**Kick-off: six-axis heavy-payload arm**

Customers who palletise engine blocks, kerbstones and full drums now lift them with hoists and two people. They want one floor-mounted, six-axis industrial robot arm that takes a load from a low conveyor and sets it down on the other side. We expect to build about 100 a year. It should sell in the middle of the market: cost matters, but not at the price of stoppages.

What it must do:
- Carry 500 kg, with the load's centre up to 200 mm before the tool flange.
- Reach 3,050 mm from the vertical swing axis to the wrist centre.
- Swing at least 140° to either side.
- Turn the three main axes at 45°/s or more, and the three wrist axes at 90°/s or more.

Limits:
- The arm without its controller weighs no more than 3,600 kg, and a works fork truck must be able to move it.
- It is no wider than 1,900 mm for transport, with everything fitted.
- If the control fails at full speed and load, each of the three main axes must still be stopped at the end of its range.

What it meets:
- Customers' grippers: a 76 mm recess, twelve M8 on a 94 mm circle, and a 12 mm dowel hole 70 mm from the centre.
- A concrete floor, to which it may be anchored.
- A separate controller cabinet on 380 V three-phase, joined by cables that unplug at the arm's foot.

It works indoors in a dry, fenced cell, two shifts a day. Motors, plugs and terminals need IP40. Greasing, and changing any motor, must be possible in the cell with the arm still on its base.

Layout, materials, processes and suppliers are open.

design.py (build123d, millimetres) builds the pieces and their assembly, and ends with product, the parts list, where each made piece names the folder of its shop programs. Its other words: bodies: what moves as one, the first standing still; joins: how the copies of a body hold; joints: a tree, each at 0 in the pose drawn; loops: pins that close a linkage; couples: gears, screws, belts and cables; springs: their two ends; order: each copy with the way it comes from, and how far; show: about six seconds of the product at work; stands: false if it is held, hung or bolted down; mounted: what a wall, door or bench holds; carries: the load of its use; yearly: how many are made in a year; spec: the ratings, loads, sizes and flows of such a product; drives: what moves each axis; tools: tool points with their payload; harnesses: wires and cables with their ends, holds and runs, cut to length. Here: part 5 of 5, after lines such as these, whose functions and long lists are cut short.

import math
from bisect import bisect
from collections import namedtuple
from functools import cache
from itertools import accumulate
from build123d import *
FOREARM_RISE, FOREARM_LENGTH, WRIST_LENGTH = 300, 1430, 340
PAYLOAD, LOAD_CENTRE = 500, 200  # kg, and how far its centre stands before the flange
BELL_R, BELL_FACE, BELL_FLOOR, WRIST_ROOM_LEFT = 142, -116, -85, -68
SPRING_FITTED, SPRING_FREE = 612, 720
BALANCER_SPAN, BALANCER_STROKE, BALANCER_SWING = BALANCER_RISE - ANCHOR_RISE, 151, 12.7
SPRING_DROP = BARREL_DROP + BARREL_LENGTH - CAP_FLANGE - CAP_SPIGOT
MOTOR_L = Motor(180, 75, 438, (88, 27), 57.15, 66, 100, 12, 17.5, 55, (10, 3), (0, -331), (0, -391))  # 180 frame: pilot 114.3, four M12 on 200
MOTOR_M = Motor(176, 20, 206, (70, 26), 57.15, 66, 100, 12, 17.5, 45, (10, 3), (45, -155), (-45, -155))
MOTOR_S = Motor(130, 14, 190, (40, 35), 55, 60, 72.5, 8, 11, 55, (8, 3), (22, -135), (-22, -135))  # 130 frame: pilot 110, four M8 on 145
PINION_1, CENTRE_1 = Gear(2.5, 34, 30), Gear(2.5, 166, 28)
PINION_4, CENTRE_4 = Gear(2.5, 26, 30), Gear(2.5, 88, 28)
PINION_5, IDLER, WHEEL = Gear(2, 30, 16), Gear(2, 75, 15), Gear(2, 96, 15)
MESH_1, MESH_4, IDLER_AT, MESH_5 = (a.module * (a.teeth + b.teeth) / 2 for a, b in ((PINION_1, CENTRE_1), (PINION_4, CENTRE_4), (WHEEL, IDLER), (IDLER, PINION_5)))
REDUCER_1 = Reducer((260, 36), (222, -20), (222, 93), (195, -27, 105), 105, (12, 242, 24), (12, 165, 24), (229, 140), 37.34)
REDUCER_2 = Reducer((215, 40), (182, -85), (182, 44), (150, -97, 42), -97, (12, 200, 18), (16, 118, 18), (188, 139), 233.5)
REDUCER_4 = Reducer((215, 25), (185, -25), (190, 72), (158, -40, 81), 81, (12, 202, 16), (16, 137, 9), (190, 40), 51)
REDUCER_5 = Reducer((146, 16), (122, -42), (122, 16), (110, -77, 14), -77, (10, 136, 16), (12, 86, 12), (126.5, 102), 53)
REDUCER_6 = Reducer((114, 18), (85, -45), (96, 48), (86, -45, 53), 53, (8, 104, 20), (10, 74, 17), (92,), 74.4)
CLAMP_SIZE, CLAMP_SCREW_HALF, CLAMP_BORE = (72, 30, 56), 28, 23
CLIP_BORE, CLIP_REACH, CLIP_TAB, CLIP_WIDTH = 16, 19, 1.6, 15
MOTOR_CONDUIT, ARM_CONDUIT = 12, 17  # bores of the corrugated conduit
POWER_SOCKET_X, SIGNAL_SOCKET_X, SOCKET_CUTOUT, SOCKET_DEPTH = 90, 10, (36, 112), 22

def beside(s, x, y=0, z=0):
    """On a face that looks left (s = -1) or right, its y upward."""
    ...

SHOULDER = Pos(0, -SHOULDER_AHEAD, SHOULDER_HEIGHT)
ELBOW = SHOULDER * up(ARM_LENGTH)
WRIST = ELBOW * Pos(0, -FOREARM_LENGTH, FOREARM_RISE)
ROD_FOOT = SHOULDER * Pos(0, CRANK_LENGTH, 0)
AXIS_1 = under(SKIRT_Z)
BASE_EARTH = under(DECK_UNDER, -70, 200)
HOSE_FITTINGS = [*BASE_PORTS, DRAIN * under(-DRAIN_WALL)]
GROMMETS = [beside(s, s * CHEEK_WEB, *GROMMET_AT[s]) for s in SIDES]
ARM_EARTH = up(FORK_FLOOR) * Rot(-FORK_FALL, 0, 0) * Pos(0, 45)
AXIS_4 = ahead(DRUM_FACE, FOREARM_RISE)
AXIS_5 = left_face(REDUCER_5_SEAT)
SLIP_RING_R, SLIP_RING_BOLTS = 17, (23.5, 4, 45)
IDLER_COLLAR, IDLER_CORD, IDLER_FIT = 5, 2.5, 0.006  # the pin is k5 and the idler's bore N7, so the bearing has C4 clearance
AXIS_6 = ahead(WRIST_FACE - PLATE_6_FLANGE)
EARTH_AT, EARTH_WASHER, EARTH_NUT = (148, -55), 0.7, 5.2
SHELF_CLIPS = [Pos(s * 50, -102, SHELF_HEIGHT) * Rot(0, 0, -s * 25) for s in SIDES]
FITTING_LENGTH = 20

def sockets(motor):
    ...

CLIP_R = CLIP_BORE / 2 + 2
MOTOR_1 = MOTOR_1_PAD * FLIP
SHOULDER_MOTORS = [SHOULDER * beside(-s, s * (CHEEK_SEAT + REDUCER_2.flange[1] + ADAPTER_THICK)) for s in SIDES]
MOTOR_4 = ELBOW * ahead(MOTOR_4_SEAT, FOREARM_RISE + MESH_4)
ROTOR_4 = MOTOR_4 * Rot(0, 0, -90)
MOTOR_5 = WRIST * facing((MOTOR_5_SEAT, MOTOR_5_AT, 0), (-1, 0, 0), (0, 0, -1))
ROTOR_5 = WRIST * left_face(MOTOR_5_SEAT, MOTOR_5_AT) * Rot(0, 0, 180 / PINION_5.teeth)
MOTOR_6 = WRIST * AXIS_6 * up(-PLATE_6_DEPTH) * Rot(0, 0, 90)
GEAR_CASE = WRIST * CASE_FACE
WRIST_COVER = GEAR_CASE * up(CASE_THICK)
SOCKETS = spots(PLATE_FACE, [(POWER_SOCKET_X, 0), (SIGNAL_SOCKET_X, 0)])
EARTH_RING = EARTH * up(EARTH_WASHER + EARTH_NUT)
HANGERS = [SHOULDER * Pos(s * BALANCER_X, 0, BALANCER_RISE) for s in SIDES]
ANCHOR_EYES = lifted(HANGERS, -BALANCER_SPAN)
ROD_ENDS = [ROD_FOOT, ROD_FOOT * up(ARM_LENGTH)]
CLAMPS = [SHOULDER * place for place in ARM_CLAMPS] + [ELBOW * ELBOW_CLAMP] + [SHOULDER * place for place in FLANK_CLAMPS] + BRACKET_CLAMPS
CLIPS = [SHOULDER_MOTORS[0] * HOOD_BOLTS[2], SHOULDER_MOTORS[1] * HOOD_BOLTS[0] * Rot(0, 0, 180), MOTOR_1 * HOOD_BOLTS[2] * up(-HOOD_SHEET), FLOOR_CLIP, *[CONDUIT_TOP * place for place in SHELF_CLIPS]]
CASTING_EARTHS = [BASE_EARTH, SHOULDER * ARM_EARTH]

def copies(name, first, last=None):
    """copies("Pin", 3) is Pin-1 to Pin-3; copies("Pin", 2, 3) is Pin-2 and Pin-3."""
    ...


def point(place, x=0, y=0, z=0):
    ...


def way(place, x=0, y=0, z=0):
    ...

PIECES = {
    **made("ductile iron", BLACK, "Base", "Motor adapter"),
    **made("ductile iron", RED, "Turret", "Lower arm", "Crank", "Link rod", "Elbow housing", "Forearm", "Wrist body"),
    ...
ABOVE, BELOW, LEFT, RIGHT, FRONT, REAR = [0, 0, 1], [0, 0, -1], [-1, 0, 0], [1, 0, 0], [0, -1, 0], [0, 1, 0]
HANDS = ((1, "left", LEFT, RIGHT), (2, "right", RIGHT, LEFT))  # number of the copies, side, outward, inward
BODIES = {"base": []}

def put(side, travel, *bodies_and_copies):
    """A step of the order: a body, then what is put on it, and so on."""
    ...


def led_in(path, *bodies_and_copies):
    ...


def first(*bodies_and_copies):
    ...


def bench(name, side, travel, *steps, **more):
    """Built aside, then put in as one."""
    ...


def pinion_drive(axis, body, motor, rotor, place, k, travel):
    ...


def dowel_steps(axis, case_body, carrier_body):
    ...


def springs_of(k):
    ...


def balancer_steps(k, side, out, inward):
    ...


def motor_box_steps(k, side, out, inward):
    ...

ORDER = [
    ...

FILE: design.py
    *bench("axis 4 reducer", FRONT, 130, first("elbow", "Axis 4 reducer case-1", "forearm", "Axis 4 carrier-1", "axis 4 gear", "Axis 4 centre gear-1"),
           put(FRONT, 20, "forearm", "Axis 4 output O-ring-1"), put(FRONT, 200, "forearm", "Axis 4 conduit-1"), put(FRONT, 25, "forearm", copies("Axis 4 conduit screw", 4)),
           put(REAR, 120, "elbow", "Axis 4 case O-ring-1"), *dowel_steps(4, "elbow", "forearm")),
    put(FRONT, 60, "elbow", copies("Axis 4 screw", 16)), put(REAR, 290, "elbow", "Elbow bracket-1"), put(REAR, 20, "elbow", copies("Bracket screw", 5, 6)),
    *pinion_drive(4, "elbow", "Middle motor-1", "Middle rotor-1", ROTOR_4, 2, 340), put(REAR, 50, "elbow", copies("Middle motor screw", 4)),
    put(FRONT, 30, "forearm", "Forearm-1"), *[put(FRONT, 60, "forearm", copies("Forearm screw", k, k + 2)) for k in (1, 4, 7)],
    put(LEFT, 20, "forearm", copies("Plug", 22, 24)), put(RIGHT, 20, "forearm", copies("Plug", 25, 27)),

    *bench("axis 5 reducer", LEFT, 110, first("forearm", "Axis 5 reducer case-1", "wrist", "Axis 5 carrier-1", "axis 5 wheel", "Axis 5 input shaft-1"),
           put(RIGHT, 90, "forearm", "Axis 5 case O-ring-1"), put(RIGHT, 20, "wrist", "Axis 5 output O-ring-1"), *dowel_steps(5, "forearm", "wrist")),
    put(LEFT, 40, "forearm", copies("Sunk screw", 12)), {**first("forearm", "Seam sealant-1"), "in_place": "poured"},
    *bench("wrist body", RIGHT, 60, first("wrist", "Wrist body-1"), put(LEFT, 60, "wrist", copies("Plug", 18, 21) + ["Rotor bush-1"])),
    put(LEFT, 110, "wrist", copies("Wrist screw", 12)),
    put(LEFT, 20, "axis 5 wheel", "Axis 5 wheel-1"), put(LEFT, 25, "axis 5 wheel", copies("Wheel screw", 6)), put(LEFT, 50, "forearm", "Idler pin-1"),
    *bench("idler", LEFT, 40, first("idler", "Idler-1"), put(LEFT, 20, "idler", "Idler bearing outer-1", "forearm", "Idler bearing inner-1")),
    led_in([[30, 0, 0], [0, -160, 0], [240, 0, 0]], "forearm", "Cable bracket-1"), put(RIGHT, 20, "forearm", copies("Bracket screw", 3, 4)),

    # the harness is pulled in after the gasket, while the forearm is still empty
    put(REAR, 20, "base", "Plate gasket-1"), put(REAR, 20, "base", copies("Gasket spacer", 10)),
    *bench("connector plate", REAR, 60, first("base", "Connector plate-1"), put(REAR, 40, "base", ["Power socket-1", "Signal socket-1", "Earth stud-1"]),
           put(FRONT, 25, "base", copies("Socket screw", 8) + copies("Standoff", 4) + ["Toothed washer-1"]), *[put(FRONT, 25, "base", name) for name in copies("Earth nut", 2)], put(REAR, 15, "base", copies("Board screw", 4)),
           put(FRONT, 20, "base", "Battery board-1"), put(FRONT, 15, "base", copies("Board screw", 5, 8))),
    put(REAR, 25, "base", copies("Plate screw", 10)),

    *pinion_drive(5, "forearm", "Middle motor-2", "Middle rotor-2", ROTOR_5, 3, 320), put(RIGHT, 50, "forearm", copies("Middle motor screw", 5, 8)),
    put(LEFT, 20, "forearm", "Idler O-ring-1"), *bench("gear case", LEFT, 40, first("forearm", "Gear case-1"), put(RIGHT, 10, "forearm", "Gear case seal-1")),
    put(LEFT, 40, "forearm", copies("Gear case screw", 5) + copies("Plug", 16, 17) + ["Slip ring O-ring-1"]),
    put(LEFT, 150, "forearm", "Slip ring stator-1", "wrist", "Slip ring rotor-1"), put(LEFT, 15, "forearm", copies("Slip ring screw", 4)),

    *bench("axis 6 motor", FRONT, 270, first("wrist", "Small motor-1", "axis 6 rotor", "Small rotor-1"), put(FRONT, 60, "axis 6 rotor", "Axis 6 input gear-1"), put(FRONT, 50, "axis 6 rotor", "Axis 6 input screw-1"),
           put(FRONT, 100, "wrist", "Small motor O-ring-1"), put(FRONT, 100, "wrist", "Axis 6 plate-1"), put(REAR, 40, "wrist", copies("Small motor screw", 4))),
    *[put(side, 40, "wrist", name) for k, side in ((1, ABOVE), (2, BELOW)) for name in (f"Plug-{k + 27}", f"Wrist plug-{k}")],
    *bench("axis 6 reducer", FRONT, 80, first("wrist", "Axis 6 reducer case-1", "flange", "Axis 6 carrier-1"), put(REAR, 60, "wrist", "Axis 6 case O-ring-1")),
    put(FRONT, 50, "wrist", copies("Axis 6 screw", 20)), put(FRONT, 20, "flange", "Tool flange-1"), put(FRONT, 45, "flange", copies("Flange screw", 17)),
    *[step for hand in HANDS for step in balancer_steps(*hand)],

    *[step for hand in HANDS for step in motor_box_steps(*hand)],
    put(REAR, 20, "elbow", "Elbow cover-1"), put(REAR, 25, "elbow", copies("Elbow cover screw", 10)), put(LEFT, 20, "elbow", copies("Gland", 3, 4)),
    put(RIGHT, 20, "forearm", "Forearm cover-1"), put(RIGHT, 25, "forearm", copies("Forearm cover screw", 8)),
    put(LEFT, 30, "forearm", "Wrist cover-1"), put(LEFT, 30, "forearm", copies("Wrist cover washer", 14)), put(LEFT, 80, "forearm", copies("Wrist cover screw", 14)),
    put(RIGHT, 20, "wrist", "Wrist cap-1"), put(RIGHT, 25, "wrist", copies("Wrist cap screw", 6)),
]

# Lip seals and end caps are sold 0.3 over their bores and drawn at their nominal size
JOINS = [[a, b, "press"] for a, b in [
    ("Large lip seal-1", "Base-1"), ("Conduit lip seal-1", "Elbow housing-1"),
    ("Idler pin-1", "Forearm-1"), ("Idler bearing inner-1", "Idler pin-1"), ("Idler bearing outer-1", "Idler-1"), ("Rotor bush-1", "Wrist body-1"), ("Slip ring rotor-1", "Rotor bush-1"),
    *[(name, "Link rod-1") for name in copies("Rod bearing outer", 4) + copies("Rod lip seal", 4)],
    ("Axis 1 pinion-1", "Large rotor-1"), ("Axis 4 pinion-1", "Middle rotor-1"), ("Axis 5 pinion-1", "Middle rotor-2"),
    *zip(copies("Dowel", 10), [f"{name} {part}-{k}" for name, k in (("Axis 1", 1), ("Shoulder", 1), ("Shoulder", 2), ("Axis 4", 1), ("Axis 5", 1)) for part in ("reducer case", "carrier")]),
    *[(name, "Counterweight-1") for name in copies("Counterweight dowel", 2)],
    *zip(copies("Edge guard", 4), 2 * ["Left motor box-1"] + 2 * ["Right motor box-1"]),
    *[pair for k in (1, 2) for pair in (
        (f"Journal bearing outer-{k}", "Lower arm-1"), (f"Spring guide-{k}", f"Bottom cap-{k}"), (f"Elbow bearing outer-{k}", "Elbow housing-1"), (f"End cap-{k}", "Elbow housing-1"),
        (f"Large lip seal-{k + 1}", "Elbow housing-1"), (f"Elbow pin-{k}", f"Elbow cap-{k}"), (f"Grommet-{k}", "Turret-1"), (f"Rod bush-{k}", f"Bottom cap-{k}"))],
]] + [[f"Hood end-{k}", f"Motor hood-{k}", "weld"] for k in (1, 2)]  # TIG corner seams, before coating
JOINS += [["Seam sealant-1", name, "glue"] for name in ("Forearm-1", "Axis 5 reducer case-1")]


def hinge(name, fixed, moving, place, axis, travel=None):
    return {"name": name, "type": "hinge", "on": fixed, "moves": moving, "at": point(place), "axis": axis, **({"range": travel} if travel else {})}


def spindle(name, fixed, place):
    return hinge(name, fixed, name, place, way(place, z=1))


def mesh(follower, driver, pinion_gear, wheel_gear, between):
    return {"follows": follower, "drive": driver, "ratio": -wheel_gear.teeth / pinion_gear.teeth, "between": between}


def reduction(follower, axis, ratio, between):
    return {"follows": follower, "drive": axis, "ratio": ratio, "between": between, "unit": True}


# Electrics. The cabinet (isolator, filter, six drives, braking resistor, 24 V and 5 V supplies, controller) stands apart and is left out.
#   Motor rails, 380 V three-phase, each from its own drive through 40 A contacts of the power socket, as single torsion cores U, V, W and PE,
#       in corrugated conduit wherever they leave the castings: axis 1: 15 A at its reducer's rating (37 for a second) and axes 2 and 3: 21 A (52) on 4 mm2;
#       axes 4 and 5: 15 A (38) on 2.5 mm2;  axis 6: 7 A (21) on 1 mm2, through the slip ring on axis 5
#   Brake rail, 24 V 6 A, one switched output of the cabinet for each brake: 1 A on two cores of 0.5 mm2, in the motor's power plug
#   Encoder rail, 5 V 0.6 A, through the signal socket and fuse F1 of the battery board; from there one screened cable of three pairs to each
#       encoder: 5 V, RS-485 to its drive, and the 3.6 V cell that keeps the turn count; the encoders report a low cell to the controller.
#       Each screen's drain wire has a pin of its own from encoder to board, where the screens meet the connector plate and go on to the cabinet.
#   Stop circuit: the two-channel stop button, gate and enabling switch end in the cabinet, where they take the torque off all drives and drop
#       the brake rail; the brakes close by their springs. The arm has no fan and no other sensor.
#   Earth: base, connector plate and lower arm have a wire and a screw each; each motor's PE core also earths the casting that it is bolted to.
ENCODER_CORES = [("+5V", "red", 0.1), ("GND", "black", 0.1), ("D{}+", "blue", 0.02), ("D{}-", "violet", 0.02), ("VBAT", "brown", 0.001), ("GND", "white", 0.001), ("SCREEN", "grey", 0)]
SIGNAL_NETS = ["VIN", "GND", *[f"D{axis}{pole}" for axis in range(1, 7) for pole in "+-"], "SCREEN"]
MOTOR_WIRE = {1: ("4 mm2", 15), 2: ("4 mm2", 21), 3: ("4 mm2", 21), 4: ("2.5 mm2", 15), 5: ("2.5 mm2", 15), 6: ("1 mm2", 7)}
LAST_PHASE_PIN, LAST_BRAKE_PIN, LAST_EARTH_PIN = 18, 30, 39
MOTOR_AT = {1: ("Large motor-1", MOTOR_1, MOTOR_L), 2: ("Large motor-2", SHOULDER_MOTORS[0], MOTOR_L), 3: ("Large motor-3", SHOULDER_MOTORS[1], MOTOR_L),
            4: ("Middle motor-1", MOTOR_4, MOTOR_M), 5: ("Middle motor-2", MOTOR_5, MOTOR_M), 6: ("Small motor-1", MOTOR_6, MOTOR_S)}


def socket_pins(axis):
    """U, V, W, PE and the brake's two."""
    return [3 * axis - 2, 3 * axis - 1, 3 * axis, LAST_BRAKE_PIN + axis, LAST_PHASE_PIN + 2 * axis - 1, LAST_PHASE_PIN + 2 * axis]


def motor_wires(axis, start, end, pins=range(1, 7)):
    size, amps = MOTOR_WIRE[axis]
    cores = [(f"{phase}{axis}", f"{size} {colour}", amps) for phase, colour in zip("UVW", ("brown", "black", "grey"))]
    cores += [("PE", f"{size} green-yellow", 0), (f"BRAKE{axis}+", "0.5 mm2 red", 1), (f"BRAKE{axis}-", "0.5 mm2 blue", 1)]
    return [[net, f"{start}.{pins[k]}", f"{end}.{k + 1}", f"{wire} PTFE flex 600 V", current] for k, (net, wire, current) in enumerate(cores)]


def encoder_cable(axis, start, end, kind="7x0.14 screened robot cable", d=5):
    return {"kind": kind, "d": d, "from": start, "to": end,
            "cores": [[net.format(axis), str(pin), str(pin), colour, amps] for pin, (net, colour, amps) in enumerate(ENCODER_CORES, 1)]}


def plugs(axis, **more):
    copy, place, motor = MOTOR_AT[axis]
    return {f"{name} {axis}": {"on": copy, "by": kind, "at": point(place * socket), "out": way(place * socket, z=1), "fitted_in_place": True, **more}
            for name, kind, socket in zip(("motor", "encoder"), ("M17 6" if motor is MOTOR_S else "M23 6", "M12 8"), sockets(motor))}


def wrist_cable(start, end):
    return encoder_cable(6, start, end, "7x0.08 screened PTFE cable", 3)


def ring_leads(copy, place):
    """The slip ring comes with six power leads and a screened signal cable on each side."""
    return {name: {"on": copy, "by": "lead", "at": point(place, s * 4), "out": way(place, z=1), "pins": {str(k + 1): point(place, s * (3 + 2 * (k % 2)), 2 * (k // 2 - 1)) for k in range(count)}}
            for name, s, count in (("ring power", -1, 6), ("ring signal", 1, len(ENCODER_CORES)))}


def inline_plugs(out, other):
    """They lie on the end of the axis 5 motor, under the forearm's cover."""
    return {name: {"on": "Middle motor-2", "by": kind, "at": point(MOTOR_5, x, -20, -MOTOR_M.length - 8), "out": out, "row": ABOVE, "mates": f"{other}.{name}",
                   "fitted_in_place": True, "after": "Slip ring screw-4"}
            for name, kind, x in (("wrist power", "Mini-Fit 2x3", 12), ("wrist signal", "Micro-Fit 2x4", -12))}


def socket_back(copy, place, columns, count):
    """The cage clamps on the back of a socket's insert."""
    rows = math.ceil(count / columns)
    pins = {str(k + 1): point(place, 8 * (k % columns - (columns - 1) / 2), 8 * (k // columns - (rows - 1) / 2), -SOCKET_DEPTH) for k in range(count)}
    return {"on": copy, "by": "ferrule", "at": point(place, z=-SOCKET_DEPTH), "out": FRONT, "pins": pins}


def breakout(where, along):
    return {"at": where, "along": along}


def clamped(k, direction):
    return {"by": f"Cable clamp-{k}", "at": point(CLAMPS[k - 1], z=CLAMP_SIZE[2] / 2), "along": way(CLAMPS[k - 1], y=direction)}


def clipped(k, along):
    return {"by": f"Cable clip-{k}", "at": point(CLIPS[k - 1], 0, CLIP_REACH, CLIP_R + 0.2), "along": along}


def braided(*via):
    return {"via": list(via), "cover": "braid"}


def sleeved(*via):
    return {"via": list(via), "cover": "sleeve"}


def in_conduit(bore, *via):
    return {"via": list(via), "cover": f"conduit {bore}"}


ARM_HARNESS = {
    "name": "Arm", "after": "Plate gasket-1",
    "ends": {
        "power": socket_back("Power socket-1", SOCKETS[0], 4, LAST_EARTH_PIN),
        "earth": {"on": "Earth stud-1", "by": "ring M6", "at": point(EARTH_RING), "out": ABOVE, "row": FRONT},
        "base earth": {"on": "Earth screw-1", "by": "ring M6", "at": point(BASE_EARTH, z=EARTH_WASHER), "out": FRONT, "row": BELOW},
        "arm earth": {"on": "Earth screw-2", "by": "ring M6", "at": point(CASTING_EARTHS[1], z=EARTH_WASHER), "out": way(ARM_EARTH, y=-1), "row": way(ARM_EARTH, z=1)},
        **{f"board {axis}": {"board": "Battery board-1", "ref": f"J{axis + 1}", "keyed": "numbered sleeves"} for axis in MOTOR_AT},
        **plugs(1, exit=RIGHT), **plugs(2, exit=REAR), **plugs(3, exit=REAR), **plugs(4), **plugs(5, after="Middle motor screw-5"), **inline_plugs(REAR, "Slip ring"),
    },
    "holds": {
        "plate": clamped(6, 1), "base": clamped(7, 1), "turret": clamped(8, 1), "shelf": clamped(9, -1),
        "left shelf": clipped(5, way(SHELF_CLIPS[0], x=-1)), "right shelf": clipped(6, way(SHELF_CLIPS[1], x=1)),
        "left clip": clipped(1, LEFT), "right clip": clipped(2, RIGHT), "motor 1 clip": clipped(3, ABOVE), "floor": clipped(4, REAR),
        **{f"{side} cheek": {"by": f"Grommet-{k}", "at": point(GROMMETS[k - 1], z=-12), "along": out} for k, side, out, _ in HANDS},
        "arm foot": clamped(1, -1), "lower flank": clamped(4, 1), "upper flank": clamped(5, 1), "arm top": clamped(2, -1), "elbow": clamped(3, 1),
        "motor 4 fork": breakout(point(ELBOW, 0, 65, 150), ABOVE),
        "axis 4": {"tie": "Elbow bracket-1", "at": point(ELBOW, 0, -20, FOREARM_RISE + 1.5), "along": FRONT},
        "forearm": {"tie": "Cable bracket-1", "at": point(WRIST, -1, 525), "along": FRONT},
        "wrist fork": breakout(point(WRIST, 80, 375), FRONT),
    },
    "runs": [
        # the slack lets the connector plate come out far enough to change cell and fuse
        {"via": ["power", 370, [-90, 350, 110], [-25, 265, 190], "plate"], "cover": "ties"}, *[[f"board {axis}", 365 if axis < 5 else 345, [110, 340, 110], [30, 260, 185], "plate"] for axis in MOTOR_AT],
        ["power", 100, "earth"], ["plate", 285, [-30, 235, 75], [-65, 215, 120], [-70, 160, 210], "base earth"],
        sleeved("plate", 188, [0, 215, 58], "base"), braided("base", 594, [0, 0, 110], [0, 0, 300], "turret"),
        sleeved("turret", 155, "shelf"), sleeved("turret", 130, "left shelf"), sleeved("turret", 130, "right shelf"), sleeved("turret", 285, [35, -10, 615], [100, 0, 545], "floor"),
        in_conduit(MOTOR_CONDUIT, "floor", 500, [135, 215, 505], [250, 245, 540], [328, 180, 650], "motor 1 clip"),
        sleeved("motor 1 clip", 160, "motor 1"), ["motor 1 clip", 200, "encoder 1"],
        in_conduit(MOTOR_CONDUIT, "left shelf", 230, "left cheek", 445, [-400, -160, 725], "left clip"),
        in_conduit(MOTOR_CONDUIT, "right shelf", 215, "right cheek", 510, [370, -125, 610], [470, -200, 740], "right clip"),
        *[sleeved(f"{side} clip", length, [out[0] * x, -280, 770], f"{plug} {k + 1}") for k, side, out, _ in HANDS for plug, length, x in (("motor", 215, 695), ("encoder", 255, 745))],
        in_conduit(ARM_CONDUIT, "shelf", 980, point(SHOULDER, 0, -20, -40), "arm foot"),
        in_conduit(ARM_CONDUIT, "arm foot", 320, "lower flank", 318, "upper flank", 320, "arm top"), ["arm top", 170, "arm earth"],
        in_conduit(ARM_CONDUIT, "arm top", 345, point(ELBOW, 0, 0, -60), "elbow"), sleeved("elbow", 110, "motor 4 fork"),
        ["motor 4 fork", 145, "motor 4"], ["motor 4 fork", 170, "encoder 4"],
        sleeved("motor 4 fork", 215, "axis 4"), braided("axis 4", 920, "forearm"), braided("forearm", 105, "motor 5"), braided("forearm", 135, "encoder 5"),
        braided("forearm", 185, "wrist fork"), ["wrist fork", 75, "wrist power"], ["wrist fork", 75, "wrist signal"],
    ],
    "wires": [wire for axis in MOTOR_AT for wire in motor_wires(axis, "power", f"motor {axis}" if axis < 6 else "wrist power", socket_pins(axis))]
             + [["PE", f"power.{LAST_EARTH_PIN - k}", f"{end}.1", wire] for k, (end, wire) in enumerate((
                 ("earth", "4 mm2 green-yellow flex"), ("base earth", "4 mm2 green-yellow flex"), ("arm earth", "2.5 mm2 green-yellow PTFE flex 600 V")))],
    "cables": [encoder_cable(axis, f"board {axis}", f"encoder {axis}" if axis < 6 else "wrist signal") for axis in MOTOR_AT],
}
SIGNAL_HARNESS = {
    "name": "Signal", "after": "Board screw-8",
    "ends": {"socket": socket_back("Signal socket-1", SOCKETS[1], 2, len(SIGNAL_NETS)), "board": {"board": "Battery board-1", "ref": "J1"}},
    "runs": [{"via": ["socket", 105, "board"], "cover": "twisted"}],
    "wires": [[net, f"socket.{pin}", f"board.{pin}", f"0.25 mm2 {colour}", 0.6 if pin < 3 else 0.02] for pin, (net, colour) in enumerate(zip(SIGNAL_NETS, ["red", "black", *6 * ["blue", "violet"], "grey"]), 1)],
}

RING_HARNESS = {
    "name": "Slip ring", "after": "Slip ring screw-4",
    "ends": {**ring_leads("Slip ring stator-1", WRIST_COVER * beside(1, SLIP_RING_R, 0, 9) * Rot(0, 0, 180)), **inline_plugs(FRONT, "Arm")},
    "holds": {"ring fork": breakout(point(WRIST_COVER, 60, 0, 9), REAR), "plug fork": breakout(point(WRIST, 78, 205), REAR)},
    "runs": [["ring power", 42, "ring fork"], ["ring signal", 42, "ring fork"],
             braided("ring fork", 420, point(WRIST_COVER, IDLER_AT - 20, 0, 11), point(GEAR_CASE, IDLER_AT, 0, 10), point(GEAR_CASE, IDLER_AT, 0, -50), point(WRIST, 30, IDLER_AT + 3), "plug fork"),
             ["plug fork", 85, "wrist power"], ["plug fork", 90, "wrist signal"]],
    "wires": motor_wires(6, "wrist power", "ring power"), "cables": [wrist_cable("wrist signal", "ring signal")],
}
WRIST_HARNESS = {
    "name": "Wrist", "after": "Flange screw-1",
    "ends": {**ring_leads("Slip ring rotor-1", WRIST * beside(1, WRIST_ROOM_LEFT) * Rot(0, 0, -90)), **plugs(6, exit=REAR)},
    "runs": [braided("ring power", 245, point(WRIST, 0, 40, 20), "motor 6"), ["ring signal", 240, point(WRIST, 0, 40, -20), "encoder 6"]],
    "wires": motor_wires(6, "ring power", "motor 6"), "cables": [wrist_cable("ring signal", "encoder 6")],
}
DRAIN_HOSE = {
    "name": "Grease drain", "after": "Hose fitting-2",
    "ends": {name: {"on": f"Hose fitting-{k}", "by": "fitting", "at": point(place, z=FITTING_LENGTH), "out": way(place, z=1)} for k, (name, place) in enumerate(zip(("deck", "wall"), HOSE_FITTINGS), 1)},
    "runs": [["deck", 410, [-85, 160, 170], [-100, 300, 185], "wall"]],
    "cables": [{"kind": "PU hose 10x8", "d": 10, "from": "deck", "to": "wall"}],
}
HARNESSES = [DRAIN_HOSE, ARM_HARNESS, SIGNAL_HARNESS, RING_HARNESS, WRIST_HARNESS]

product = {
    "name": "Six-axis heavy-payload arm, 500 kg",
    "yearly": 100,
    "pieces": PIECES,
    "bodies": BODIES,
    "joins": JOINS,
    "joints": [
        # The ranges are the controller's; the buffers of axes 1 to 3 stand just beyond them.
        hinge("axis 1", "base", "turret", AXIS_1, ABOVE, [-160, 160]),
        hinge("axis 2", "turret", "lower arm", SHOULDER, RIGHT, [-55, 55.2]),
        hinge("axis 3", "turret", "crank", SHOULDER, LEFT, [-55, 18]),
        # The parallelogram has buffers of its own, and the controller also limits axes 2 and 3 together.
        hinge("elbow", "lower arm", "elbow", ELBOW, RIGHT, [-55.2, 55.2]),
        hinge("rod", "crank", "rod", ROD_FOOT, RIGHT, [-55.2, 55.2]),
        hinge("axis 4", "elbow", "forearm", ELBOW * AXIS_4, FRONT, [-360, 360]),
        hinge("axis 5", "forearm", "wrist", WRIST, LEFT, [-110, 110]),
        hinge("axis 6", "wrist", "flange", WRIST * AXIS_6, FRONT, [-360, 360]),
        spindle("axis 1 gear", "turret", AXIS_1), spindle("axis 1 rotor", "turret", MOTOR_1),
        spindle("axis 2 rotor", "turret", SHOULDER_MOTORS[0]), spindle("axis 3 rotor", "turret", SHOULDER_MOTORS[1]),
        spindle("axis 4 gear", "elbow", ELBOW * AXIS_4), spindle("axis 4 rotor", "elbow", MOTOR_4),
        spindle("axis 5 wheel", "forearm", WRIST * AXIS_5), spindle("idler", "forearm", GEAR_CASE * Pos(IDLER_AT, 0, IDLER_COLLAR)), spindle("axis 5 rotor", "forearm", MOTOR_5),
        spindle("axis 6 rotor", "wrist", MOTOR_6),
        *[hinge(f"{side} barrel", "lower arm", f"{side} barrel", HANGERS[k - 1], RIGHT, [-BALANCER_SWING, BALANCER_SWING]) for k, side, _, _ in HANDS],
        *[{"name": f"{side} piston", "type": "slide", "on": f"{side} barrel", "moves": f"{side} piston", "at": point(HANGERS[k - 1], z=-SPRING_DROP), "axis": BELOW, "range": [0, BALANCER_STROKE]} for k, side, _, _ in HANDS],
    ],
    "loops": [{"between": ["rod", "elbow"], "at": point(ROD_ENDS[1]), "axis": RIGHT}, *[{"between": [f"{side} piston", "turret"], "at": point(ANCHOR_EYES[k - 1]), "axis": RIGHT} for k, side, _, _ in HANDS]],
    "couples": [
        reduction("axis 1 gear", "axis 1", REDUCER_1.ratio, ["Axis 1 centre gear-1", "Axis 1 carrier-1"]),
        mesh("axis 1 rotor", "axis 1 gear", PINION_1, CENTRE_1, ["Axis 1 pinion-1", "Axis 1 centre gear-1"]),
        reduction("axis 2 rotor", "axis 2", REDUCER_2.ratio, ["Shoulder input gear-1", "Shoulder carrier-1"]),
        reduction("axis 3 rotor", "axis 3", REDUCER_2.ratio, ["Shoulder input gear-2", "Shoulder carrier-2"]),
        reduction("axis 4 gear", "axis 4", REDUCER_4.ratio, ["Axis 4 centre gear-1", "Axis 4 carrier-1"]),
        mesh("axis 4 rotor", "axis 4 gear", PINION_4, CENTRE_4, ["Axis 4 pinion-1", "Axis 4 centre gear-1"]),
        reduction("axis 5 wheel", "axis 5", REDUCER_5.ratio, ["Axis 5 input shaft-1", "Axis 5 carrier-1"]),
        mesh("idler", "axis 5 wheel", IDLER, WHEEL, ["Idler-1", "Axis 5 wheel-1"]),
        mesh("axis 5 rotor", "idler", PINION_5, IDLER, ["Axis 5 pinion-1", "Idler-1"]),
        reduction("axis 6 rotor", "axis 6", REDUCER_6.ratio, ["Axis 6 input gear-1", "Axis 6 carrier-1"]),
    ],
    "springs": [{"copy": spring, "from": [f"{side} barrel", point(HANGERS[k - 1], z=-SPRING_DROP)], "to": [f"{side} piston", point(HANGERS[k - 1], z=SPRING_FITTED - SPRING_DROP)]}
                for k, side, _, _ in HANDS for spring in springs_of(k)],
    # No rating is above motor torque x ratio x 0.8, or above the reducer's own.
    # With 500 kg centred 200 before the flange, axes 4 and 5 hold 2.8 kN m; the load diagram allows 430 kg at 300.
    # At full reach axis 2 is asked 15.9 kN m, of which the balancers take 8.2, and axis 3 holds 8.1.
    # The main bearings of axis 1 are then tilted by 34 kN m, and by 39 while axis 2 starts or stops.
    # The motor of axis 1 could turn it at 65 degrees a second; its drive holds it to 48, which its stop can take.
    "drives": [
        {"joint": "axis 1", "by": ["Large motor-1", "Large rotor-1"], "rated": 4900, "peak": 12250, "speed": 48, "brake": True},
        {"joint": "axis 2", "by": ["Large motor-2", "Large rotor-2"], "rated": 8900, "peak": 22000, "speed": 51, "brake": True},
        {"joint": "axis 3", "by": ["Large motor-3", "Large rotor-3"], "rated": 8900, "peak": 22000, "speed": 51, "brake": True},
        {"joint": "axis 4", "by": ["Middle motor-1", "Middle rotor-1"], "rated": 3100, "peak": 7800, "speed": 100, "brake": True},
        {"joint": "axis 5", "by": ["Middle motor-2", "Middle rotor-2"], "rated": 2850, "peak": 7100, "speed": 105, "brake": True},
        {"joint": "axis 6", "by": ["Small motor-1", "Small rotor-1"], "rated": 850, "peak": 2500, "speed": 161, "brake": True},
    ],
    "tools": [{"on": "Tool flange-1", "at": point(WRIST, y=-WRIST_LENGTH - LOAD_CENTRE), "payload_kg": PAYLOAD}],
    "carries": [{"on": ["Tool flange-1"], "newtons": 9.81 * PAYLOAD}],
    "harnesses": HARNESSES,
    "order": ORDER,
    "show": [
        {"move": {"axis 1": -45, "axis 2": 35, "axis 3": -35, "axis 5": -55}, "seconds": 1.3},
        {"move": {"axis 2": -10, "axis 3": 5, "axis 5": -95}, "seconds": 1.2},
        {"move": {"axis 1": 60, "axis 6": 180}, "seconds": 2.5},
        {"move": {"axis 2": 45, "axis 3": -20, "axis 5": -70}, "seconds": 1.3},
        {"move": {"axis 1": 20, "axis 2": 0, "axis 3": 0, "axis 4": 110, "axis 5": 45}, "seconds": 1.4},
        {"move": {"axis 1": 0, "axis 4": 0, "axis 5": 0, "axis 6": 0}, "seconds": 1.3},
    ],
    "stands": False,
    "mounted": ["Base-1"],  # anchored in a fenced cell, which is the guard of its open linkage
    "spec": {"grams": 3200000, "volts": 380, "ip": 40},  # IP40 is that of motors, plugs and terminals; the cable ways of axes 1 and 4 are open
}
